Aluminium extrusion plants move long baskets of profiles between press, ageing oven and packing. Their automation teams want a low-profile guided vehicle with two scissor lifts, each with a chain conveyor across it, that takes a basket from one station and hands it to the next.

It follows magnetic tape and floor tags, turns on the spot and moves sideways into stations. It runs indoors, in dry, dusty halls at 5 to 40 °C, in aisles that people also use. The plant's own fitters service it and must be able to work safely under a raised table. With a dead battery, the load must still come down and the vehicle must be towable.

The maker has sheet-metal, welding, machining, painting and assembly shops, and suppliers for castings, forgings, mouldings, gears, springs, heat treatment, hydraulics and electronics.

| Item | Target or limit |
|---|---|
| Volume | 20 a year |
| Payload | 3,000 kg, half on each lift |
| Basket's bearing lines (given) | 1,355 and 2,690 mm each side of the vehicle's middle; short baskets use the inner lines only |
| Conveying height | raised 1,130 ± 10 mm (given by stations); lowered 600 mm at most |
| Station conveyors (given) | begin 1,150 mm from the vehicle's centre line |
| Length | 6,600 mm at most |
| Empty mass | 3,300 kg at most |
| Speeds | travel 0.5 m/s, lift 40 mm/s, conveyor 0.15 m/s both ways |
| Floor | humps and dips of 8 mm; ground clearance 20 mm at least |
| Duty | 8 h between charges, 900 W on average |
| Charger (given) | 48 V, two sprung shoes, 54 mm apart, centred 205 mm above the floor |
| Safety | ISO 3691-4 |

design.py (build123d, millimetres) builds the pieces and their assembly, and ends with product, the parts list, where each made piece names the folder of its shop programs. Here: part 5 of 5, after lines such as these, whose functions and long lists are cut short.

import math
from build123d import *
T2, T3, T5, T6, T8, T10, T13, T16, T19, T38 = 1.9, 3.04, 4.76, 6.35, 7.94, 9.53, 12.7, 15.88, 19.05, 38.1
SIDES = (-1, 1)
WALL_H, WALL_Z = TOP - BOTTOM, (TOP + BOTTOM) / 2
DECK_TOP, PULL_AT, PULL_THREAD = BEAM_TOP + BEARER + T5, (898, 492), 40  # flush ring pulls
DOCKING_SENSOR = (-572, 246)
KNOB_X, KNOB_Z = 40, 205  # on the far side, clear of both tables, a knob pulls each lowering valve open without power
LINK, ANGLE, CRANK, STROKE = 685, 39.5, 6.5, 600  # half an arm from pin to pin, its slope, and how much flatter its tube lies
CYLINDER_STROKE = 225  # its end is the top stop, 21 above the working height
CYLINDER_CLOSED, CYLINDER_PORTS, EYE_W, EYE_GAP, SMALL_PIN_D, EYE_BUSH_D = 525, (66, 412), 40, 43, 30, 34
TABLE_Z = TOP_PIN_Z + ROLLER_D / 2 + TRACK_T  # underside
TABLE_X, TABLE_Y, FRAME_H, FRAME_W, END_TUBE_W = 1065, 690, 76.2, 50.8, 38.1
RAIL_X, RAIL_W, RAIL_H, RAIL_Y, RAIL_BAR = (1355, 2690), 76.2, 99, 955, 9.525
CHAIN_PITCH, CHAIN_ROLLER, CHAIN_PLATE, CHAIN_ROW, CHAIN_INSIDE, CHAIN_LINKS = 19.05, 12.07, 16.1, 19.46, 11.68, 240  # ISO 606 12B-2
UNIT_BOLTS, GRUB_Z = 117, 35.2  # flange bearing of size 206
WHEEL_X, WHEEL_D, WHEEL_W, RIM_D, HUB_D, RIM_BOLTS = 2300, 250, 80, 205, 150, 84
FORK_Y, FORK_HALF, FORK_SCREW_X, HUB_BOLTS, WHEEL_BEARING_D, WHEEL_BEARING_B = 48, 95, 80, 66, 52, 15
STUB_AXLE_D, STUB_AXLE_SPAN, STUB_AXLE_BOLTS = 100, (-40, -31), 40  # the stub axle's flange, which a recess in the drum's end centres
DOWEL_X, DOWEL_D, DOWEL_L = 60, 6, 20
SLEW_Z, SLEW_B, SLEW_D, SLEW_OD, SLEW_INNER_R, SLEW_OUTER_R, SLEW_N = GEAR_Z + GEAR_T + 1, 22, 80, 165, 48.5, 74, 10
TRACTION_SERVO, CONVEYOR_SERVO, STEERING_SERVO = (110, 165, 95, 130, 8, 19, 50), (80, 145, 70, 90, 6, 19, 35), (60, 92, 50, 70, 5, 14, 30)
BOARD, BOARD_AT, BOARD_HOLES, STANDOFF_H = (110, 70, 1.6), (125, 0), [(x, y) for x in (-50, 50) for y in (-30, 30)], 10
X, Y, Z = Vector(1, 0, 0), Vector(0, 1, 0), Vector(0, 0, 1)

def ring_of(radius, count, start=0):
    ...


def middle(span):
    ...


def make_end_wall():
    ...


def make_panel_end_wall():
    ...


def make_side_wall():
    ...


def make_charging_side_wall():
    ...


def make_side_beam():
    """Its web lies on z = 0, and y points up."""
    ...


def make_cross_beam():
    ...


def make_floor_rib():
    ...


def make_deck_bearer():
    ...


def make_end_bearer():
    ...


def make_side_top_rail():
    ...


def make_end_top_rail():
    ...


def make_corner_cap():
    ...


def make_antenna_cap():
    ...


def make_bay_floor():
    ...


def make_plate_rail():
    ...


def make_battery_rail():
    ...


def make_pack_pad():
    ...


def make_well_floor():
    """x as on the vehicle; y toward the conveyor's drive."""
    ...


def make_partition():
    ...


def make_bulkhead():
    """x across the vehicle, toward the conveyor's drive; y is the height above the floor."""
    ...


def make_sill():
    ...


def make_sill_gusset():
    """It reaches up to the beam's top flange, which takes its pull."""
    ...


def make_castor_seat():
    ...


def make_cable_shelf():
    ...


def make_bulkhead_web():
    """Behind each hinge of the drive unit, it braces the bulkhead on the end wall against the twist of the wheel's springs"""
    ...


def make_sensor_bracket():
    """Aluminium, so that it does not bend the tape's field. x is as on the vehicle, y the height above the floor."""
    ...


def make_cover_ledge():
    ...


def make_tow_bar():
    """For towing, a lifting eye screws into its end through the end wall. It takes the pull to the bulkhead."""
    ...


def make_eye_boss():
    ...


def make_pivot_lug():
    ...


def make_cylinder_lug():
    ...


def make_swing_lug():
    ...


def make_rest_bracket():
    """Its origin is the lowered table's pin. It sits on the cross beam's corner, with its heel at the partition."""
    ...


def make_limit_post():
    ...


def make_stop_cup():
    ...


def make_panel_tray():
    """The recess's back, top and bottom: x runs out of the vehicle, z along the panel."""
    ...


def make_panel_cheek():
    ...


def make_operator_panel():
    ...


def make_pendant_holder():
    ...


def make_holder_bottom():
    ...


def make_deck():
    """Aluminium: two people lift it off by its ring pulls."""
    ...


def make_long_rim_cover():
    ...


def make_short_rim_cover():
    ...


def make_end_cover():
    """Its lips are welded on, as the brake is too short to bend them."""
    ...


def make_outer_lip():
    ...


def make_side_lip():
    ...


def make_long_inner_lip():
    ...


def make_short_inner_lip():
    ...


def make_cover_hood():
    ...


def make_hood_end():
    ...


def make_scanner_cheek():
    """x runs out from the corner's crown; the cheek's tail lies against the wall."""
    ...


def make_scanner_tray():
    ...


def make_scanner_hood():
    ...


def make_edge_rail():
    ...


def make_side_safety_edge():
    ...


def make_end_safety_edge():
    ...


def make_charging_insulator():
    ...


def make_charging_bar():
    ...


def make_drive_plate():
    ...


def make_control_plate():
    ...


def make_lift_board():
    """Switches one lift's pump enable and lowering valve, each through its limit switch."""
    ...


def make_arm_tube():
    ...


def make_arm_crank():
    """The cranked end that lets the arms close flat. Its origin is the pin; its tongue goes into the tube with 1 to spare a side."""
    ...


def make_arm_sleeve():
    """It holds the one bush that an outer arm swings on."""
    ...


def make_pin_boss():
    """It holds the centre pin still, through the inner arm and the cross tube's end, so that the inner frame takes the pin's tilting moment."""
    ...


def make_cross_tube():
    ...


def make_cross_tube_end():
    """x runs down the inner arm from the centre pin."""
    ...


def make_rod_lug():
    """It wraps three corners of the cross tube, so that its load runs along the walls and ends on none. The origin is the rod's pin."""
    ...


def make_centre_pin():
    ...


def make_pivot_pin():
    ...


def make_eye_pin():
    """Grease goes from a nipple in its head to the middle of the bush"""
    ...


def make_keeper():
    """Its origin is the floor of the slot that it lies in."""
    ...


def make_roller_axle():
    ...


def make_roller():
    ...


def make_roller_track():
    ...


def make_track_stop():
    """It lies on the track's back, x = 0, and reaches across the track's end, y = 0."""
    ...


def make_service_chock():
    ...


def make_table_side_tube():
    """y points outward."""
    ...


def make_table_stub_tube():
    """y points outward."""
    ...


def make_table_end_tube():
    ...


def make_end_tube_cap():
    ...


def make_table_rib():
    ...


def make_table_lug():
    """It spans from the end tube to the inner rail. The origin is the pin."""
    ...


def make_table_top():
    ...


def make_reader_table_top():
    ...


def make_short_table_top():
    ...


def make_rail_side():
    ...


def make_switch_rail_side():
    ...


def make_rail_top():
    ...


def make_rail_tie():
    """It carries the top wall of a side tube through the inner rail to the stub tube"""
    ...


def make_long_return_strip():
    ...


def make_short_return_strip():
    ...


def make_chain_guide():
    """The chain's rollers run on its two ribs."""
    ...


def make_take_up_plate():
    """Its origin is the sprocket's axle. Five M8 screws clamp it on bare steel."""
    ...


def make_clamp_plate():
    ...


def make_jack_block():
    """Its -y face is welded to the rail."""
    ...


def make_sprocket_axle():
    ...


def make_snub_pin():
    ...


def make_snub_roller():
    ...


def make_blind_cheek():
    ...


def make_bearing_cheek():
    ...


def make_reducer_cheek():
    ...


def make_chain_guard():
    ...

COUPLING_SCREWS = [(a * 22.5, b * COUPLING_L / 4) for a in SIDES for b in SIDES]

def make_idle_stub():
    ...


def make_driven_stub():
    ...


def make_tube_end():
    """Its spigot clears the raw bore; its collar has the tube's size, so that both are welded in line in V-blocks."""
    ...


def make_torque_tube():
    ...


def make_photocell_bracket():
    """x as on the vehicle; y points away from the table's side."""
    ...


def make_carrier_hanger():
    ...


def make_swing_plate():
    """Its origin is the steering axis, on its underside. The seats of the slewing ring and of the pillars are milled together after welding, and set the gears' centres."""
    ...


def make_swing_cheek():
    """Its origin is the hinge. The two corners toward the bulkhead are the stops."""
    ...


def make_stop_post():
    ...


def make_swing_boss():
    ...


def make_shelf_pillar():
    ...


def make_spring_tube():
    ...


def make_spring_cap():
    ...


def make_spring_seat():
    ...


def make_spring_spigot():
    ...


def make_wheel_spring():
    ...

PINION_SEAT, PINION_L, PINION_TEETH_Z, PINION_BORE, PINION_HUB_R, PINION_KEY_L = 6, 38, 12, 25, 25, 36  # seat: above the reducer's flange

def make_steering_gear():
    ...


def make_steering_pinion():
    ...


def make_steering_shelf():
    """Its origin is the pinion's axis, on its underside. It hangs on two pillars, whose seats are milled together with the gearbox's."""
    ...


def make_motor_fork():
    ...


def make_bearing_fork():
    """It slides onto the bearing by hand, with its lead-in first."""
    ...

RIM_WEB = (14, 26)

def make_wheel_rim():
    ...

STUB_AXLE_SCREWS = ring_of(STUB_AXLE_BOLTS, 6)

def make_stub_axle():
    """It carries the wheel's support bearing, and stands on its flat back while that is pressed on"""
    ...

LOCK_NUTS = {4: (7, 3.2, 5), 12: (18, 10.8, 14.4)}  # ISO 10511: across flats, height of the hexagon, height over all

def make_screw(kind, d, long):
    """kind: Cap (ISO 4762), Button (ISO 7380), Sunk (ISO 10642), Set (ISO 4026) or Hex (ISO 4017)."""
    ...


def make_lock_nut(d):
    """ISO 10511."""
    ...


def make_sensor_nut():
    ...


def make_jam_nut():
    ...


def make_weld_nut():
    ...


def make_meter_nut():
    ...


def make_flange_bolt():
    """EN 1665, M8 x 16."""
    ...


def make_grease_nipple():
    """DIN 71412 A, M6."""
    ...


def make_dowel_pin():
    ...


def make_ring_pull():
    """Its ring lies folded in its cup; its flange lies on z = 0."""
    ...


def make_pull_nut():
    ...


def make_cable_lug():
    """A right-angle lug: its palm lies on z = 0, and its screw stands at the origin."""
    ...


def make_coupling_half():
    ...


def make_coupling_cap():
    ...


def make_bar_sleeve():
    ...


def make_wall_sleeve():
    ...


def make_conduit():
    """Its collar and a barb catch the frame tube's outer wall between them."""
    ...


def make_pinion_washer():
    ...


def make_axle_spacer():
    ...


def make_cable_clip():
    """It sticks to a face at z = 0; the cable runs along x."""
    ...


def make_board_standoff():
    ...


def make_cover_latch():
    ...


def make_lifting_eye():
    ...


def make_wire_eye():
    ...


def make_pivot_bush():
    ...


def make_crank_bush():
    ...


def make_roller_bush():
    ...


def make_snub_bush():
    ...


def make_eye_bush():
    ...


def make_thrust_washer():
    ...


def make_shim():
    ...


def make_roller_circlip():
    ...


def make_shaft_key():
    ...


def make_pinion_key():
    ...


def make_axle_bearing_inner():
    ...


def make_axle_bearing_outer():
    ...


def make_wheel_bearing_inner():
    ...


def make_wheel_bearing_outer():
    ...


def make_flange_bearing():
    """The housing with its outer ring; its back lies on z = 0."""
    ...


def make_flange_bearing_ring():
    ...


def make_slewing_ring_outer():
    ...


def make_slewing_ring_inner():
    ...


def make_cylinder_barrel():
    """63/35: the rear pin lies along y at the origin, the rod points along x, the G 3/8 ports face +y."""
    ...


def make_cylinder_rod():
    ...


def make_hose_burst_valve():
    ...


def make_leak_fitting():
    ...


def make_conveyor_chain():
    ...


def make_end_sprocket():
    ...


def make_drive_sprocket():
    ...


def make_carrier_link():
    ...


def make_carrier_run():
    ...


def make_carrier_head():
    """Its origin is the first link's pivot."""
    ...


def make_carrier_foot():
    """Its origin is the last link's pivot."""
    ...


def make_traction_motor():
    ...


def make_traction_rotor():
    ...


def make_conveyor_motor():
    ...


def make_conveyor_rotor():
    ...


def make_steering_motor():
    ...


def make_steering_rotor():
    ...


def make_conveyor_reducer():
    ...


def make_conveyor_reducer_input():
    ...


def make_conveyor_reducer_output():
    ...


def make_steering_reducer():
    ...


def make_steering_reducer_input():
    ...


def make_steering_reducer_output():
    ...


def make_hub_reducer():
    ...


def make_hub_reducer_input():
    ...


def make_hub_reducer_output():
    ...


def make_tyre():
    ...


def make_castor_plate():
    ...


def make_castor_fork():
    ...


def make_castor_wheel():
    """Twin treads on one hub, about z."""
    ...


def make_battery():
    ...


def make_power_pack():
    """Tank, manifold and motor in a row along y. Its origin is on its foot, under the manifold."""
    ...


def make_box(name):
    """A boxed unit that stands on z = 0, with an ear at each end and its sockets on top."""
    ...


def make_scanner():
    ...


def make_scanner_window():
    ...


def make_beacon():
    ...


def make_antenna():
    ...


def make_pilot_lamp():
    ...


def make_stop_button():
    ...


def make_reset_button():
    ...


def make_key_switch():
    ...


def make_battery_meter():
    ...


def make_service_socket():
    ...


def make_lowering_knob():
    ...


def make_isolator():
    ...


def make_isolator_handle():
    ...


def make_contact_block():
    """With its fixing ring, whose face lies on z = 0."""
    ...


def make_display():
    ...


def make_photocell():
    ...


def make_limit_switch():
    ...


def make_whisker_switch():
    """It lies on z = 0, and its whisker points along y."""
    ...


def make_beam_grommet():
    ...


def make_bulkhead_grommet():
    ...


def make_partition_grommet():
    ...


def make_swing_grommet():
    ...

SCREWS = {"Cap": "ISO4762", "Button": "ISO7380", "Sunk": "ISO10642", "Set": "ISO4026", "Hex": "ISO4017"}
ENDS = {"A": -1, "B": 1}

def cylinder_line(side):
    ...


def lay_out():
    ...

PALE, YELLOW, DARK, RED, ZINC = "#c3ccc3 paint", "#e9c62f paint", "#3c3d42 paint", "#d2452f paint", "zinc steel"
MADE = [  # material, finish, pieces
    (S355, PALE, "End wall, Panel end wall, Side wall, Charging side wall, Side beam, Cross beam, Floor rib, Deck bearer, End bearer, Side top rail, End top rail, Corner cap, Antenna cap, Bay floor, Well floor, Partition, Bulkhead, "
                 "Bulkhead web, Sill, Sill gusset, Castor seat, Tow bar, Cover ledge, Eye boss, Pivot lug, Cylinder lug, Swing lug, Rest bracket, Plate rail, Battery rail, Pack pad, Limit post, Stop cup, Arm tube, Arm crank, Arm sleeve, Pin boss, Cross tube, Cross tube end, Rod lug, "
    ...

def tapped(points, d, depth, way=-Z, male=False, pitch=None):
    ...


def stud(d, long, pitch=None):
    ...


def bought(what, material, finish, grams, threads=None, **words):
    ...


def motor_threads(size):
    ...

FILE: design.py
def bought_pieces():
    steel, black, lined = "steel", "black plastic", "mild steel strip with sintered bronze and PTFE lining"
    cylinder = f"hydraulic cylinder 63/35 x {CYLINDER_STROKE} with stop tube, eye ends bored 34 H7 for bushes, side ports, 180 bar"
    hub, steer = "planetary hub gearbox 70:1, 750 N m, with taper roller bearings and lip seals", "planetary gearbox 120:1, 110 N m, flange 98"
    convey = "planetary gearbox 100:1, 180 N m, flange 98, hollow output"
    traction = "servo motor 48 V 1.5 kW, 4.8 N m at 3000 rpm, flange 110, with encoder and spring brake 8 N m"
    steering = "servo motor 48 V 400 W, 1.27 N m at 3000 rpm, flange 60, with multi-turn absolute encoder"
    conveyor = "servo motor 48 V 750 W, 2.4 N m at 3000 rpm, flange 80, with encoder and spring brake 3 N m"
    castor, slew = "twin-wheel swivel castor 150 x 70, polyurethane, 2000 kg, plate 175 x 140 with 14 mm holes", "bolted crossed roller bearing 80 x 165 x 22, static 50.9 kN"
    pack = "hydraulic power pack 48 V 2 kW, gear pump 2.1 ml/rev, 6 l tank, relief valve 150 bar, check valve, flow-compensated lowering valve 24 V with a pull release for a cable"
    flange, scanner = "two-bolt flange ball bearing of size 206, sealed, for a 30 mm shaft", "safety laser scanner 24 V 4 W, 270 degrees"
    axle_bearing, wheel_bearing = (f"deep-groove ball bearing {size}, sealed and greased for life" for size in ("6204-2RS, 20 x 47 x 14", "6205-2RS, 25 x 52 x 15"))
    carrier = "cable carrier chain 50 x 56, pitch 55, bend radius 75"
    coupling = "two-piece rigid clamp coupling 62 x 100, bore 30, keyway 8"
    isolator, edge = "rotary isolator switch 22 mm, lockable, for the battery's own contactor", "pressure-sensitive safety edge 45 x 80, two channels, "
    boxes = {"Traction drive": ("servo drive 48 V 40 A, 100 A peak, CANopen, safe torque off, brake output with an input for outside release", 1300), "Servo drive": ("servo drive 48 V 20 A, 50 A peak, CANopen, safe torque off, brake output", 700),
             "Pump controller": ("DC pump motor controller 48 V 100 A, CANopen, interlock input", 1500), "Terminal block": ("fused distribution block 48 V 160 A, 8 ways", 450),
             "Navigation computer": ("fanless navigation computer 24 V 30 W, CAN and Ethernet", 1400), "Logic controller": ("logic controller 24 V 8 W, CANopen, 32 inputs and outputs", 450),
             "Safety controller": ("safety controller 24 V 10 W, two channels, 20 inputs", 500), "Converter": ("DC converter 48 V to 24 V 15 A", 900),
             "Contactor": ("sealed DC contactor 48 V 250 A, coil 24 V", 450), "Main fuse": ("fuse 160 A 80 V in its holder", 220), "Control fuse": ("fuse 15 A 80 V in its holder", 40), "Radio": ("wireless network client 24 V 5 W", 300),
             "Junction box": ("junction box with 8 M12 sockets", 300), "Load reader": ("RFID reader 24 V 2 W for the load's tag", 350), "Wire encoder": ("draw-wire absolute encoder 1250 mm, CANopen", 500),
             "Precharge relay": ("DC relay 48 V 30 A, coil 24 V", 110), "Precharge resistor": ("aluminium-housed resistor 4.7 ohm 100 W", 100),
             "Track sensor": ("magnetic guide sensor 160 wide, 1 mm, for tape 10 to 60 below it, 24 V 2 W, CANopen", 300), "Tag reader": ("RFID reader for floor tags, 24 V 2 W, CANopen", 350)}
    return {
        **{name: bought(what, "aluminium", "#e8883a plastic" if name == "Load reader" else "dark grey paint", grams) for name, (what, grams) in boxes.items()},
        **{f"Lock nut M{d}": {"bought": f"ISO10511 M{d}"} for d in LOCK_NUTS}, "Jam nut": {"bought": "ISO4035 M12"}, "Dowel pin": {"bought": f"ISO2338 {DOWEL_D}x{DOWEL_L}"},
        "Axle bearing inner": bought(axle_bearing, "bearing steel 100Cr6", steel, 32), "Axle bearing outer": bought(axle_bearing, "bearing steel 100Cr6", steel, 78),
        "Wheel bearing inner": bought(wheel_bearing, "bearing steel 100Cr6", steel, 40), "Wheel bearing outer": bought(wheel_bearing, "bearing steel 100Cr6", steel, 90),
        "Sensor nut": bought("sensor nut M12 x 1", "brass", "chrome", 4, tapped([(0, 0, 4)], 12, 4, pitch=1)),
        "Weld nut": bought("hexagon weld nut M6", steel, YELLOW, 3, tapped([(0, 0, 5)], 6, 5)),
        "Meter nut": bought("fixing nut M22 x 1.5", "PA6", black, 2, tapped([(0, 0, 6)], 22, 6, pitch=1.5)),
        "Bar sleeve": bought("flanged, knurled brass sleeve 6.3 x 9 x 14", "brass", "brass", 2), "Wall sleeve": bought("flanged, knurled steel sleeve 6.3 x 9 x 24", steel, ZINC, 5),
        "Conduit": bought("snap-in polyamide cable conduit for a 17 hole, cut 195 long", "PA6", black, 16),
        "Pinion washer": bought("large washer 8.4 x 35 x 2.5", steel, ZINC, 18),
        "Axle spacer": bought("spacer ring 20.2 x 26 x 8", steel, ZINC, 13), "Cable clip": bought("self-adhesive cable clip for 5 mm cable", "PA6", black, 2),
        "Board standoff": bought("hexagon standoff M3 x 10, male and female", "brass", "brass", 2, stud(3, 6) + tapped([(0, 0, STANDOFF_H)], 3, 7)),
        "Cover latch": bought("wing fastener M6 with a 48 mm plate", "stainless steel 304", "chrome", 60, stud(6, 12)),
        "Lifting eye": bought("swivelling eye bolt M20, grade 8, 2300 kg in any direction", steel, ZINC, 480, stud(20, 30)),
        "Ring pull": bought("flush ring pull 50 mm with a body M40 x 1.5, painted", "stainless steel 304", YELLOW, 105, stud(PULL_THREAD, 14, 1.5)),
        "Pull nut": bought("lock nut M40 x 1.5", "brass", "chrome", 28, tapped([(0, 0, 6)], PULL_THREAD, 6, pitch=1.5)),
        "Flange bolt": bought("hexagon flange bolt EN 1665 M8x16, class 8.8, zinc-plated", steel, ZINC, 16, stud(8, 16)),
        "Grease nipple": bought("grease nipple DIN 71412 A M6", steel, ZINC, 3, stud(6, 5.5)),
        "Cable lug": bought("right-angle tube cable lug 25 mm2, M6", "copper", "tin-plated copper", 25),
        "Lowering knob": bought("pull knob with a spring return, M12 x 1 bush and a 5 mm pull cable", "PA6", "red plastic", 60, stud(12, 24, 1)),
        "Service socket": bought("panel socket 12-pole, 22 mm, with cap", "PA6", black, 25, stud(22, 13, 1.5)),
        "Coupling half": bought(coupling, "steel C45", "blackened steel", 780, tapped([(0.5, y, z) for y, z in COUPLING_SCREWS], 8, 16, X)),
        "Coupling cap": bought(coupling, "steel C45", "blackened steel", 740),
        "Wire eye": bought("eye bolt M6, zinc-plated", steel, ZINC, 20, stud(6, 8)),
        "Pivot bush": bought("wrapped composite bush 40 x 44 x 50", lined, "tin-plated steel", 99),
        "Crank bush": bought("wrapped composite bush 40 x 44 x 30", lined, "tin-plated steel", 59),
        "Roller bush": bought("wrapped composite bush 25 x 28 x 30", lined, "tin-plated steel", 28),
        "Snub bush": bought("wrapped composite bush 20 x 23 x 30", lined, "tin-plated steel", 23),
        "Eye bush": bought("wrapped bronze bush 30 x 34 x 40 with grease pockets", "bronze CuSn8", "bronze", 68),
        "Shim": bought("laminated peel shim 40 x 62 x 2, in layers of 0.1", steel, steel, 27),
        "Thrust washer": bought("composite thrust washer 40 x 62 x 1.5", lined, "bronze", 20),
        "Roller circlip": bought("shaft circlip DIN 471 25 x 1.2, groove 23.9 x 1.3", "spring steel", "blackened steel", 1.9, flexible=True),
        "Shaft key": bought("parallel key DIN 6885 A 8 x 7 x 40", "steel C45", steel, 17),
        "Pinion key": bought("parallel key DIN 6885 A 8 x 7 x 36", "steel C45", steel, 15),
        "Flange bearing": bought(flange, "cast iron", "#c9a22f paint", 790),
        "Flange bearing ring": bought(flange, "bearing steel 100Cr6", steel, 140, tapped([(20, 0, GRUB_Z)], 6, 5, -X)),
        "Slewing ring outer": bought(slew, "bearing steel 100Cr6", steel, 1479),
        "Slewing ring inner": bought(slew, "bearing steel 100Cr6", steel, 1121, tapped([(x, y, 0) for x, y in ring_of(SLEW_INNER_R, SLEW_N)], 5, SLEW_B - 0.3, Z)),
        "Cylinder barrel": bought(cylinder, steel, "#2f5f78 paint", 7186, tapped([(x, 47.5, 0) for x in CYLINDER_PORTS], 16.7, 12, -Y, pitch=1.337)),
        "Cylinder rod": bought(cylinder, steel, "chrome", 4934),
        "Hose burst valve": bought("hose-burst valve G 3/8 with hose tail, 350 bar", steel, ZINC, 130, stud(16.7, 11, 1.337)),
        "Leak fitting": bought("straight hose fitting G 3/8", steel, ZINC, 80, stud(16.7, 11, 1.337)),
        "Conveyor chain": bought(f"roller chain 12B-2, duplex, straight side plates, {CHAIN_LINKS} pitches", steel, "#3a3a3e steel", 11400),
        "End sprocket": bought("duplex idler sprocket 12B-2, 18 teeth, hardened, bored 47 for two bearings", "steel C45", "blackened steel", 1900),
        "Drive sprocket": bought("duplex sprocket 12B-2, 18 teeth, hardened, bore 30, keyway 8", "steel C45", "blackened steel", 2100, tapped([(-28, 0, 23)], 6, 13, X)),
        "Carrier link": bought(f"one link of {carrier}", "PA6-GF30", black, 45), "Carrier run": bought(f"seven links of {carrier}", "PA6-GF30", black, 315),
        "Carrier head": bought("pivoting end bracket with studs for a cable carrier 50 x 56", "PA6-GF30", black, 35),
        "Carrier foot": bought("pivoting end bracket for a cable carrier 50 x 56", "PA6-GF30", black, 40),
        "Traction motor": bought(traction, "aluminium", "black paint", 6200), "Traction rotor": bought(traction, steel, steel, 1600),
        "Steering motor": bought(steering, "aluminium", "black paint", 1100), "Steering rotor": bought(steering, steel, steel, 300),
        "Conveyor motor": bought(conveyor, "aluminium", "#1d2030 paint", 2700), "Conveyor rotor": bought(conveyor, steel, steel, 700),
        "Hub reducer": bought(hub, steel, "black paint", 4800, tapped([(x, y, FORK_Y) for x, y in ring_of(HUB_BOLTS, 4)], 8, 9)),
        "Hub reducer input": bought(hub, steel, steel, 700),
        "Hub reducer output": bought(hub, steel, "black paint", 5600, tapped([(x, y, RIM_WEB[1]) for x, y in ring_of(RIM_BOLTS, 8)], 8, 12, Z)
                                     + tapped([(x, y, STUB_AXLE_SPAN[1]) for x, y in STUB_AXLE_SCREWS], 6, 9, Z)),
        "Steering reducer": bought(steer, steel, "#9a9278 paint", 2300, motor_threads(STEERING_SERVO)), "Steering reducer input": bought(steer, steel, steel, 300),
        "Steering reducer output": bought(steer, steel, steel, 700, tapped([(0, 0, PINION_SEAT + PINION_L - 0.5)], 8, 18)),
        "Conveyor reducer": bought(convey, steel, "#9a9278 paint", 2400, motor_threads(CONVEYOR_SERVO)), "Conveyor reducer input": bought(convey, steel, steel, 300),
        "Conveyor reducer output": bought(convey, steel, steel, 500),
        "Tyre": bought("polyurethane tread 250 x 80, 93 Shore A, 1200 kg, bonded to the rim", "polyurethane", "#d8601f plastic", 1550),
        "Castor plate": bought(castor, steel, ZINC, 3000),
        "Castor fork": bought(castor, steel, ZINC, 5000), "Castor wheel": bought(castor, "polyurethane on cast iron", "#d8601f plastic", 10000),
        "Battery": bought("lithium iron phosphate battery 48 V 200 Ah in a steel case, with protection, contactor, thermistors and CAN", steel, "dark grey paint", 170000),
        "Power pack": bought(pack, steel, "black paint", 24500),
        "Scanner": bought(scanner, "aluminium", "#24303c paint", 200, tapped([(0, s * 20, 0) for s in SIDES], 4, 8, Z)), "Scanner window": bought(scanner, "PC", "#2f6488 plastic", 50),
        "Beacon": bought("signal beacon with buzzer 24 V 3 W, M8 stud", "PC", "#35353a plastic", 120, stud(8, 7)),
        "Antenna": bought("radio antenna 2.4 and 5 GHz, M10 stud", "ABS", "#dcdce0 plastic", 70, stud(10, 16)),
        "Pilot lamp": bought("pilot lamp 24 V 0.5 W, M12", "PC", "white plastic", 15, stud(12, 14)),
        "Stop button": bought("emergency stop button 22 mm, 40 mm head, twist release", "PA6", "red plastic", 28, stud(22, 13, 1.5)),
        "Reset button": bought("push button 22 mm", "PA6", "red plastic", 18, stud(22, 13, 1.5)),
        "Key switch": bought("key selector switch 22 mm", "zinc", black, 50, stud(22, 13, 1.5)),
        "Battery meter": bought("battery meter 24 V 1 W, 22 mm mounting", "ABS", "#4a4a52 plastic", 40, stud(22, 13, 1.5)),
        "Isolator": bought(isolator, "PA6", "yellow plastic", 50, stud(22, 13, 1.5)), "Isolator handle": bought(isolator, "PA6", "red plastic", 30),
        "Contact block": bought("contact block, 2 NC and 1 NO, with fixing ring M22 x 1.5", "PA6", "grey plastic", 32, tapped([(0, 0, 0)], 22, 12, Z, pitch=1.5)),
        "Display": bought("touch display 4.3 inch, 24 V 4 W", "ABS", "#45454d plastic", 300),
        "Photocell": bought("photocell M12, 24 V, PNP", "brass", black, 25, stud(12, 26, 1)),
        "Limit switch": bought("inductive limit switch M12, 24 V, PNP, normally open, 8 mm range", "brass", "chrome", 30, stud(12, 30, 1)),
        "Whisker switch": bought("limit switch with spring whisker, 24 V", "zinc", "grey plastic", 90),
        "Side safety edge": bought(edge + "1900 long", "rubber EPDM", "#62646e rubber", 2600), "End safety edge": bought(edge + "1820 long", "rubber EPDM", "#62646e rubber", 2500),
        "Beam grommet": bought("rubber grommet 50 x 42 for a 6.35 wall", "rubber EPDM", "black rubber", 10),
        "Bulkhead grommet": bought("rubber grommet 70 x 62 for a 12.7 wall", "rubber EPDM", "black rubber", 20),
        "Swing grommet": bought("rubber grommet 60 x 52 for a 15 wall", "rubber EPDM", "black rubber", 18),
        "Partition grommet": bought("rubber grommet 50 x 42 for a 4.76 wall", "rubber EPDM", "black rubber", 9)}


def oil_flow(side):
    """From the pressure hose's tail, through the burst valve, to behind the piston."""
    foot, _head, way = cylinder_line(side)
    port = foot + way * CYLINDER_PORTS[0]
    return {"of": "hydraulic oil", "bar": 150, "in": list(port - Y * side * 97), "out": list(port + way * 40), "bore": 6}


def made_pieces():
    pieces = {name: {"folder": name.lower().replace(" ", "_").replace("-", "_"), "material": material, "finish": finish} for material, finish, names in MADE for name in names.split(", ")}
    pieces["Spring cap"]["threads"] = tapped([(0, 0, T13 / 2)], 12, T13)
    pieces["Charging side wall"]["threads"] = tapped([(DOCKING_SENSOR[0], DOCKING_SENSOR[1] - WALL_Z, T6 / 2)], 12, T6, pitch=1)
    pieces["Side wall"]["threads"] = tapped([(s * KNOB_X, KNOB_Z - WALL_Z, T6 / 2) for s in SIDES], 12, T6, pitch=1)
    return pieces


if __name__ == "__main__":
    build = lay_out()
    spots = build.places

    def copies(name, piece):
        return [at * piece for at in spots[name]]

    assembly = Compound(children=[
        *copies("Bay floor", make_bay_floor()),  # Bay floor
        *copies("Battery rail", make_battery_rail()),  # Battery rail
        *copies("Plate rail", make_plate_rail()),  # Plate rail
        *copies("Side beam", make_side_beam()),  # Side beam
        *copies("Floor rib", make_floor_rib()),  # Floor rib
        *copies("Cross beam", make_cross_beam()),  # Cross beam
        *copies("Partition", make_partition()),  # Partition
        *copies("Well floor", make_well_floor()),  # Well floor
        *copies("Bulkhead", make_bulkhead()),  # Bulkhead
        *copies("Pivot lug", make_pivot_lug()),  # Pivot lug
        *copies("Cylinder lug", make_cylinder_lug()),  # Cylinder lug
        *copies("Swing lug", make_swing_lug()),  # Swing lug
        *copies("Rest bracket", make_rest_bracket()),  # Rest bracket
        *copies("Pack pad", make_pack_pad()),  # Pack pad
        *copies("Limit post", make_limit_post()),  # Limit post
        *copies("Sill", make_sill()),  # Sill
        *copies("Roller track", make_roller_track()),  # Roller track
        *copies("Sill gusset", make_sill_gusset()),  # Sill gusset
        *copies("Eye boss", make_eye_boss()),  # Eye boss
        *copies("End bearer", make_end_bearer()),  # End bearer
        *copies("Deck bearer", make_deck_bearer()),  # Deck bearer
        *copies("Charging side wall", make_charging_side_wall()),  # Charging side wall
        *copies("Side wall", make_side_wall()),  # Side wall
        *copies("Panel end wall", make_panel_end_wall()),  # Panel end wall
        *copies("Castor seat", make_castor_seat()),  # Castor seat
        *copies("Bulkhead web", make_bulkhead_web()),  # Bulkhead web
        *copies("Tow bar", make_tow_bar()),  # Tow bar
        *copies("Cable shelf", make_cable_shelf()),  # Cable shelf
        *copies("Cover ledge", make_cover_ledge()),  # Cover ledge
        *copies("End top rail", make_end_top_rail()),  # End top rail
        *copies("Stop cup", make_stop_cup()),  # Stop cup
        *copies("Corner cap", make_corner_cap()),  # Corner cap
        *copies("Antenna cap", make_antenna_cap()),  # Antenna cap
        *copies("End wall", make_end_wall()),  # End wall
        *copies("Panel tray", make_panel_tray()),  # Panel tray
        *copies("Panel cheek", make_panel_cheek()),  # Panel cheek
        *copies("Weld nut", make_weld_nut()),  # Weld nut
        *copies("Pendant holder", make_pendant_holder()),  # Pendant holder
        *copies("Holder bottom", make_holder_bottom()),  # Holder bottom
        *copies("Side top rail", make_side_top_rail()),  # Side top rail
        *copies("Castor plate", make_castor_plate()),  # Castor plate
        *copies("Castor fork", make_castor_fork()),  # Castor fork
        *copies("Castor wheel", make_castor_wheel()),  # Castor wheel
        *copies("Lock nut M12", make_lock_nut(12)),  # Lock nut M12
        *copies("Sensor bracket", make_sensor_bracket()),  # Sensor bracket
        *copies("Tag reader", make_box("Tag reader")),  # Tag reader
        *copies("Track sensor", make_box("Track sensor")),  # Track sensor
        *copies("Swing plate", make_swing_plate()),  # Swing plate
        *copies("Swing cheek", make_swing_cheek()),  # Swing cheek
        *copies("Swing boss", make_swing_boss()),  # Swing boss
        *copies("Spring tube", make_spring_tube()),  # Spring tube
        *copies("Spring cap", make_spring_cap()),  # Spring cap

        *copies("Stop post", make_stop_post()),  # Stop post
        *copies("Eye bush", make_eye_bush()),  # Eye bush
        *copies("Swing grommet", make_swing_grommet()),  # Swing grommet
        *copies("Slewing ring outer", make_slewing_ring_outer()),  # Slewing ring outer
        *copies("Slewing ring inner", make_slewing_ring_inner()),  # Slewing ring inner
        *copies("Steering gear", make_steering_gear()),  # Steering gear
        *copies("Hub reducer", make_hub_reducer()),  # Hub reducer
        *copies("Hub reducer input", make_hub_reducer_input()),  # Hub reducer input
        *copies("Hub reducer output", make_hub_reducer_output()),  # Hub reducer output
        *copies("Motor fork", make_motor_fork()),  # Motor fork
        *copies("Wheel rim", make_wheel_rim()),  # Wheel rim
        *copies("Tyre", make_tyre()),  # Tyre
        *copies("Stub axle", make_stub_axle()),  # Stub axle
        *copies("Wheel bearing inner", make_wheel_bearing_inner()),  # Wheel bearing inner
        *copies("Wheel bearing outer", make_wheel_bearing_outer()),  # Wheel bearing outer
        *copies("Bearing fork", make_bearing_fork()),  # Bearing fork
        *copies("Dowel pin", make_dowel_pin()),  # Dowel pin
        *copies("Traction motor", make_traction_motor()),  # Traction motor
        *copies("Traction rotor", make_traction_rotor()),  # Traction rotor
        *copies("Steering shelf", make_steering_shelf()),  # Steering shelf
        *copies("Steering reducer", make_steering_reducer()),  # Steering reducer
        *copies("Steering reducer input", make_steering_reducer_input()),  # Steering reducer input
        *copies("Steering reducer output", make_steering_reducer_output()),  # Steering reducer output
        *copies("Pinion key", make_pinion_key()),  # Pinion key
        *copies("Steering pinion", make_steering_pinion()),  # Steering pinion
        *copies("Pinion washer", make_pinion_washer()),  # Pinion washer
        *copies("Steering motor", make_steering_motor()),  # Steering motor
        *copies("Steering rotor", make_steering_rotor()),  # Steering rotor
        *copies("Shelf pillar", make_shelf_pillar()),  # Shelf pillar
        *copies("Spring seat", make_spring_seat()),  # Spring seat
        *copies("Wheel spring", make_wheel_spring()),  # Wheel spring
        *copies("Jam nut", make_jam_nut()),  # Jam nut
        *copies("Spring spigot", make_spring_spigot()),  # Spring spigot
        *copies("Eye pin", make_eye_pin()),  # Eye pin
        *copies("Grease nipple", make_grease_nipple()),  # Grease nipple
        *copies("Beam grommet", make_beam_grommet()),  # Beam grommet
        *copies("Battery", make_battery()),  # Battery
        *copies("Control plate", make_control_plate()),  # Control plate
        *copies("Navigation computer", make_box("Navigation computer")),  # Navigation computer
        *copies("Logic controller", make_box("Logic controller")),  # Logic controller
        *copies("Safety controller", make_box("Safety controller")),  # Safety controller
        *copies("Converter", make_box("Converter")),  # Converter
        *copies("Radio", make_box("Radio")),  # Radio
        *copies("Contactor", make_box("Contactor")),  # Contactor
        *copies("Main fuse", make_box("Main fuse")),  # Main fuse
        *copies("Control fuse", make_box("Control fuse")),  # Control fuse
        *copies("Precharge relay", make_box("Precharge relay")),  # Precharge relay
        *copies("Precharge resistor", make_box("Precharge resistor")),  # Precharge resistor
        *copies("Partition grommet", make_partition_grommet()),  # Partition grommet
        *copies("Bulkhead grommet", make_bulkhead_grommet()),  # Bulkhead grommet
        *copies("Power pack", make_power_pack()),  # Power pack
        *copies("Drive plate", make_drive_plate()),  # Drive plate
        *copies("Traction drive", make_box("Traction drive")),  # Traction drive
        *copies("Servo drive", make_box("Servo drive")),  # Servo drive
        *copies("Pump controller", make_box("Pump controller")),  # Pump controller
        *copies("Terminal block", make_box("Terminal block")),  # Terminal block
        *copies("Board standoff", make_board_standoff()),  # Board standoff
        *copies("Lift board", make_lift_board()),  # Lift board
        *copies("Stop button", make_stop_button()),  # Stop button
        *copies("Contact block", make_contact_block()),  # Contact block
        *copies("Scanner tray", make_scanner_tray()),  # Scanner tray
        *copies("Scanner cheek", make_scanner_cheek()),  # Scanner cheek
        *copies("Scanner", make_scanner()),  # Scanner
        *copies("Scanner window", make_scanner_window()),  # Scanner window
        *copies("Scanner hood", make_scanner_hood()),  # Scanner hood
        *copies("Beacon", make_beacon()),  # Beacon
        *copies("Edge rail", make_edge_rail()),  # Edge rail
        *copies("End safety edge", make_end_safety_edge()),  # End safety edge
        *copies("Side safety edge", make_side_safety_edge()),  # Side safety edge
        *copies("Operator panel", make_operator_panel()),  # Operator panel
        *copies("Reset button", make_reset_button()),  # Reset button
        *copies("Key switch", make_key_switch()),  # Key switch
        *copies("Isolator", make_isolator()),  # Isolator
        *copies("Isolator handle", make_isolator_handle()),  # Isolator handle
        *copies("Battery meter", make_battery_meter()),  # Battery meter
        *copies("Meter nut", make_meter_nut()),  # Meter nut
        *copies("Service socket", make_service_socket()),  # Service socket
        *copies("Display", make_display()),  # Display
        *copies("Lock nut M4", make_lock_nut(4)),  # Lock nut M4
        *copies("Photocell", make_photocell()),  # Photocell
        *copies("Pilot lamp", make_pilot_lamp()),  # Pilot lamp
        *copies("Charging insulator", make_charging_insulator()),  # Charging insulator
        *copies("Charging bar", make_charging_bar()),  # Charging bar
        *copies("Bar sleeve", make_bar_sleeve()),  # Bar sleeve
        *copies("Wall sleeve", make_wall_sleeve()),  # Wall sleeve
        *copies("Cable lug", make_cable_lug()),  # Cable lug
        *copies("Lowering knob", make_lowering_knob()),  # Lowering knob
        *copies("Limit switch", make_limit_switch()),  # Limit switch
        *copies("Sensor nut", make_sensor_nut()),  # Sensor nut
        *copies("Wire encoder", make_box("Wire encoder")),  # Wire encoder
        *copies("Cross tube", make_cross_tube()),  # Cross tube
        *copies("Rod lug", make_rod_lug()),  # Rod lug
        *copies("Cross tube end", make_cross_tube_end()),  # Cross tube end
        *copies("Arm tube", make_arm_tube()),  # Arm tube
        *copies("Arm sleeve", make_arm_sleeve()),  # Arm sleeve
        *copies("Pin boss", make_pin_boss()),  # Pin boss
        *copies("Arm crank", make_arm_crank()),  # Arm crank
        *copies("Pivot bush", make_pivot_bush()),  # Pivot bush
        *copies("Crank bush", make_crank_bush()),  # Crank bush
        *copies("Thrust washer", make_thrust_washer()),  # Thrust washer
        *copies("Shim", make_shim()),  # Shim
        *copies("Roller axle", make_roller_axle()),  # Roller axle
        *copies("Roller", make_roller()),  # Roller
        *copies("Roller bush", make_roller_bush()),  # Roller bush
        *copies("Roller circlip", make_roller_circlip()),  # Roller circlip
        *copies("Pivot pin", make_pivot_pin()),  # Pivot pin
        *copies("Keeper", make_keeper()),  # Keeper
        *copies("Centre pin", make_centre_pin()),  # Centre pin
        *copies("Track stop", make_track_stop()),  # Track stop
        *copies("Service chock", make_service_chock()),  # Service chock
        *copies("Cover latch", make_cover_latch()),  # Cover latch
        *copies("Cylinder barrel", make_cylinder_barrel()),  # Cylinder barrel
        *copies("Cylinder rod", make_cylinder_rod()),  # Cylinder rod
        *copies("Hose burst valve", make_hose_burst_valve()),  # Hose burst valve
        *copies("Leak fitting", make_leak_fitting()),  # Leak fitting
        *copies("Rail top", make_rail_top()),  # Rail top
        *copies("Switch rail side", make_switch_rail_side()),  # Switch rail side
        *copies("Rail side", make_rail_side()),  # Rail side
        *copies("Rail tie", make_rail_tie()),  # Rail tie
        *copies("Long return strip", make_long_return_strip()),  # Long return strip
        *copies("Short return strip", make_short_return_strip()),  # Short return strip
        *copies("Reducer cheek", make_reducer_cheek()),  # Reducer cheek
        *copies("Jack block", make_jack_block()),  # Jack block
        *copies("Bearing cheek", make_bearing_cheek()),  # Bearing cheek
        *copies("Blind cheek", make_blind_cheek()),  # Blind cheek
        *copies("Table side tube", make_table_side_tube()),  # Table side tube
        *copies("Table rib", make_table_rib()),  # Table rib
        *copies("Table stub tube", make_table_stub_tube()),  # Table stub tube
        *copies("Table end tube", make_table_end_tube()),  # Table end tube
        *copies("End tube cap", make_end_tube_cap()),  # End tube cap
        *copies("Table lug", make_table_lug()),  # Table lug
        *copies("Carrier hanger", make_carrier_hanger()),  # Carrier hanger
        *copies("Conduit", make_conduit()),  # Conduit
        *copies("Carrier head", make_carrier_head()),  # Carrier head
        *copies("Chain guide", make_chain_guide()),  # Chain guide
        *copies("Take-up plate", make_take_up_plate()),  # Take-up plate
        *copies("Flange bolt", make_flange_bolt()),  # Flange bolt
        *copies("Clamp plate", make_clamp_plate()),  # Clamp plate
        *copies("End sprocket", make_end_sprocket()),  # End sprocket
        *copies("Sprocket axle", make_sprocket_axle()),  # Sprocket axle
        *copies("Axle bearing inner", make_axle_bearing_inner()),  # Axle bearing inner
        *copies("Axle bearing outer", make_axle_bearing_outer()),  # Axle bearing outer
        *copies("Axle spacer", make_axle_spacer()),  # Axle spacer
        *copies("Snub roller", make_snub_roller()),  # Snub roller
        *copies("Snub bush", make_snub_bush()),  # Snub bush
        *copies("Snub pin", make_snub_pin()),  # Snub pin
        *copies("Drive sprocket", make_drive_sprocket()),  # Drive sprocket
        *copies("Idle stub", make_idle_stub()),  # Idle stub
        *copies("Shaft key", make_shaft_key()),  # Shaft key
        *copies("Flange bearing", make_flange_bearing()),  # Flange bearing
        *copies("Flange bearing ring", make_flange_bearing_ring()),  # Flange bearing ring
        *copies("Torque tube", make_torque_tube()),  # Torque tube
        *copies("Driven stub", make_driven_stub()),  # Driven stub
        *copies("Tube end", make_tube_end()),  # Tube end
        *copies("Coupling half", make_coupling_half()),  # Coupling half
        *copies("Coupling cap", make_coupling_cap()),  # Coupling cap
        *copies("Conveyor reducer", make_conveyor_reducer()),  # Conveyor reducer
        *copies("Conveyor reducer input", make_conveyor_reducer_input()),  # Conveyor reducer input
        *copies("Conveyor reducer output", make_conveyor_reducer_output()),  # Conveyor reducer output
        *copies("Conveyor motor", make_conveyor_motor()),  # Conveyor motor
        *copies("Conveyor rotor", make_conveyor_rotor()),  # Conveyor rotor
        *copies("Conveyor chain", make_conveyor_chain()),  # Conveyor chain
        *copies("Chain guard", make_chain_guard()),  # Chain guard
        *copies("Wire eye", make_wire_eye()),  # Wire eye
        *copies("Junction box", make_box("Junction box")),  # Junction box
        *copies("Whisker switch", make_whisker_switch()),  # Whisker switch
        *copies("Photocell bracket", make_photocell_bracket()),  # Photocell bracket
        *copies("Table top", make_table_top()),  # Table top
        *copies("Short table top", make_short_table_top()),  # Short table top
        *copies("Reader table top", make_reader_table_top()),  # Reader table top
        *copies("Load reader", make_box("Load reader")),  # Load reader
        *copies("Cable clip", make_cable_clip()),  # Cable clip
        *copies("Carrier foot", make_carrier_foot()),  # Carrier foot
        *copies("Carrier link", make_carrier_link()),  # Carrier link
        *copies("Carrier run", make_carrier_run()),  # Carrier run
        *copies("Long rim cover", make_long_rim_cover()),  # Long rim cover
        *copies("Short rim cover", make_short_rim_cover()),  # Short rim cover
        *copies("End cover", make_end_cover()),  # End cover
        *copies("Side lip", make_side_lip()),  # Side lip
        *copies("Outer lip", make_outer_lip()),  # Outer lip
        *copies("Long inner lip", make_long_inner_lip()),  # Long inner lip
        *copies("Short inner lip", make_short_inner_lip()),  # Short inner lip
        *copies("Cover hood", make_cover_hood()),  # Cover hood
        *copies("Hood end", make_hood_end()),  # Hood end
        *copies("Antenna", make_antenna()),  # Antenna
        *copies("Lifting eye", make_lifting_eye()),  # Lifting eye
        *copies("Deck", make_deck()),  # Deck
        *copies("Ring pull", make_ring_pull()),  # Ring pull
        *copies("Pull nut", make_pull_nut()),  # Pull nut
        *copies("Button screw M4x16", make_screw("Button", 4, 16)),  # Button screw M4x16
        *copies("Button screw M5x8", make_screw("Button", 5, 8)),  # Button screw M5x8
        *copies("Button screw M6x10", make_screw("Button", 6, 10)),  # Button screw M6x10
        *copies("Button screw M6x12", make_screw("Button", 6, 12)),  # Button screw M6x12
        *copies("Button screw M8x20", make_screw("Button", 8, 20)),  # Button screw M8x20
        *copies("Button screw M8x25", make_screw("Button", 8, 25)),  # Button screw M8x25
        *copies("Button screw M10x20", make_screw("Button", 10, 20)),  # Button screw M10x20
        *copies("Cap screw M3x6", make_screw("Cap", 3, 6)),  # Cap screw M3x6
        *copies("Cap screw M4x8", make_screw("Cap", 4, 8)),  # Cap screw M4x8
        *copies("Cap screw M4x10", make_screw("Cap", 4, 10)),  # Cap screw M4x10
        *copies("Cap screw M4x12", make_screw("Cap", 4, 12)),  # Cap screw M4x12
        *copies("Cap screw M4x20", make_screw("Cap", 4, 20)),  # Cap screw M4x20
        *copies("Cap screw M5x8", make_screw("Cap", 5, 8)),  # Cap screw M5x8
        *copies("Cap screw M5x10", make_screw("Cap", 5, 10)),  # Cap screw M5x10
        *copies("Cap screw M5x20", make_screw("Cap", 5, 20)),  # Cap screw M5x20
        *copies("Cap screw M5x25", make_screw("Cap", 5, 25)),  # Cap screw M5x25
        *copies("Cap screw M6x8", make_screw("Cap", 6, 8)),  # Cap screw M6x8
        *copies("Cap screw M6x10", make_screw("Cap", 6, 10)),  # Cap screw M6x10
        *copies("Cap screw M6x16", make_screw("Cap", 6, 16)),  # Cap screw M6x16
        *copies("Cap screw M6x20", make_screw("Cap", 6, 20)),  # Cap screw M6x20
        *copies("Cap screw M6x30", make_screw("Cap", 6, 30)),  # Cap screw M6x30
        *copies("Cap screw M8x12", make_screw("Cap", 8, 12)),  # Cap screw M8x12
        *copies("Cap screw M8x16", make_screw("Cap", 8, 16)),  # Cap screw M8x16
        *copies("Cap screw M8x20", make_screw("Cap", 8, 20)),  # Cap screw M8x20
        *copies("Cap screw M8x25", make_screw("Cap", 8, 25)),  # Cap screw M8x25
        *copies("Cap screw M10x16", make_screw("Cap", 10, 16)),  # Cap screw M10x16
        *copies("Cap screw M10x20", make_screw("Cap", 10, 20)),  # Cap screw M10x20
        *copies("Cap screw M10x25", make_screw("Cap", 10, 25)),  # Cap screw M10x25
        *copies("Cap screw M10x35", make_screw("Cap", 10, 35)),  # Cap screw M10x35
        *copies("Cap screw M12x70", make_screw("Cap", 12, 70)),  # Cap screw M12x70
        *copies("Hex screw M12x50", make_screw("Hex", 12, 50)),  # Hex screw M12x50
        *copies("Hex screw M12x90", make_screw("Hex", 12, 90)),  # Hex screw M12x90
        *copies("Hex screw M14x30", make_screw("Hex", 14, 30)),  # Hex screw M14x30
        *copies("Set screw M6x6", make_screw("Set", 6, 6)),  # Set screw M6x6
        *copies("Set screw M6x12", make_screw("Set", 6, 12)),  # Set screw M6x12
        *copies("Set screw M6x25", make_screw("Set", 6, 25)),  # Set screw M6x25
        *copies("Sunk screw M5x10", make_screw("Sunk", 5, 10)),  # Sunk screw M5x10
        *copies("Sunk screw M5x12", make_screw("Sunk", 5, 12)),  # Sunk screw M5x12
        *copies("Sunk screw M5x16", make_screw("Sunk", 5, 16)),  # Sunk screw M5x16
        *copies("Sunk screw M5x30", make_screw("Sunk", 5, 30)),  # Sunk screw M5x30
    ])

    product = {
        "name": "Low-profile AGV with two scissor lifts and chain conveyors",
        "yearly": 20,
        "pieces": {**made_pieces(), **bought_pieces(), **{name: {"bought": f"{SCREWS[kind]} M{d}x{long}"} for name, (kind, d, long) in build.screw_kinds.items()}},
        "bodies": build.bodies, "joins": build.joins, "joints": build.joints, "stops": build.stops, "loops": build.loops, "couples": build.couples,
        "springs": build.springs, "drives": build.drives, "order": build.steps,
        "rolls": {"along": [1, 0, 0], "driven_by": "traction A", "wheels": [[f"traction {end}", f"Tyre-{k + 1}"] for k, end in enumerate(ENDS)]
                  + [[f"castor {end} {side} wheel", f"Castor wheel-{2 * k + j + 1}"] for k, end in enumerate(ENDS) for j, side in enumerate(("left", "right"))]},
        "tools": [{"on": top, "at": [e * middle(RAIL_X), 0, TABLE_Z + FRAME_H + T3], "payload_kg": 1500} for top, e in (("Table top-1", -1), ("Reader table top-1", 1))],
        "carries": [{"on": [f"Chain guide-{k}" for k in pair], "newtons": 14700} for pair in ((1, 2), (3, 4))],
        # Rails. Battery 48 V, 200 Ah, 160 A fuse; the isolator opens the battery's own contactor.
        #   Two contactors in series feed each end's fused block (48 V, 160 A, 35 mm2).
        #   Precharge: the safety controller closes the first contactor and the relay across the second; 4.7 ohm fill the drives' capacitors
        #   with 10 A at most, and the second contactor closes 0.5 s later.
        #   Charging bars: 48 V, 80 A, 25 mm2, dead until the logic controller closes the charging contactor.
        #   Converter: 24 V, 15 A, behind a 15 A fuse and ahead of the two contactors, for computer, controllers, radio, panel and sensors.
        #   Safe 24 V, 2 A an end, from the safety controller to each lift board.
        # At each end, block -> drive -> motor, in orange cables; each encoder has one of its own:
        #   traction drive (37 A, 100 A peak), three flexible single cores of 10 mm2 and a brake cable, through the side beam, the end bay and the steering axis;
        #   steering drive (10 A, 30 A peak), 4 x 1.5 mm2, through the side beam and the end bay;
        #   conveyor drive (19 A, 50 A peak), 4 x 2.5 mm2 with a brake pair, up the cable carrier; pump controller (55 A, 100 A peak), two single cores of 16 mm2.
        #   The drives release the brakes; on a dead vehicle, 24 V at the service socket releases the wheels' brakes for towing.
        # Lift board: pump enable and lowering valve (0.8 A), each by the logic controller's command and its limit switch.
        #   A table sinks only while both scanners' fields are clear, and pauses with the buzzer on 120 above its rest.
        # Blue bus: logic controller, drives, pump controllers, wire encoders and battery. A second joins the navigation computer to each end's tag reader and track sensor.
        # Yellow cables to the safety controller: five stop buttons, key, reset, two scanners and the loop of safety edges; from it, safe torque off to every drive.
        #   A scanner's trip stops the drives on a ramp and then takes their torque off; where the fields are muted at a station, the speed is held to 0.1 m/s or less.
        #   A button or an edge also opens both contactors, lets the brakes fall in and shuts the lowering valves.
        "cables": build.cables,
        "show": [{"move": {"lift A": -STROKE, "lift B": -STROKE}, "seconds": 1.6}, {"move": {"steering A": 60, "steering B": 60}, "seconds": 0.4}, {"move": {"steering A": 0, "steering B": 0}, "seconds": 0.4},
                 {"move": {"traction A": 540}, "seconds": 1.4}, {"move": {"lift A": 0, "lift B": 0}, "seconds": 1.6}, {"move": {"conveyor A": 720, "conveyor B": 720}, "seconds": 1.2, "steady": True}],
        # Each steering gear and its two forks are screwed up with the forks' bores in line, reamed together for the dowels, and kept as a set.
        "tolerances": {"together": [["Steering gear", "Motor fork"], ["Steering gear", "Bearing fork"]]},
        "spec": {"grams": 2900000, "volts": 48, "watts": 900, "run_hours": 8, "flows": [oil_flow(side) for side in SIDES]},
    }
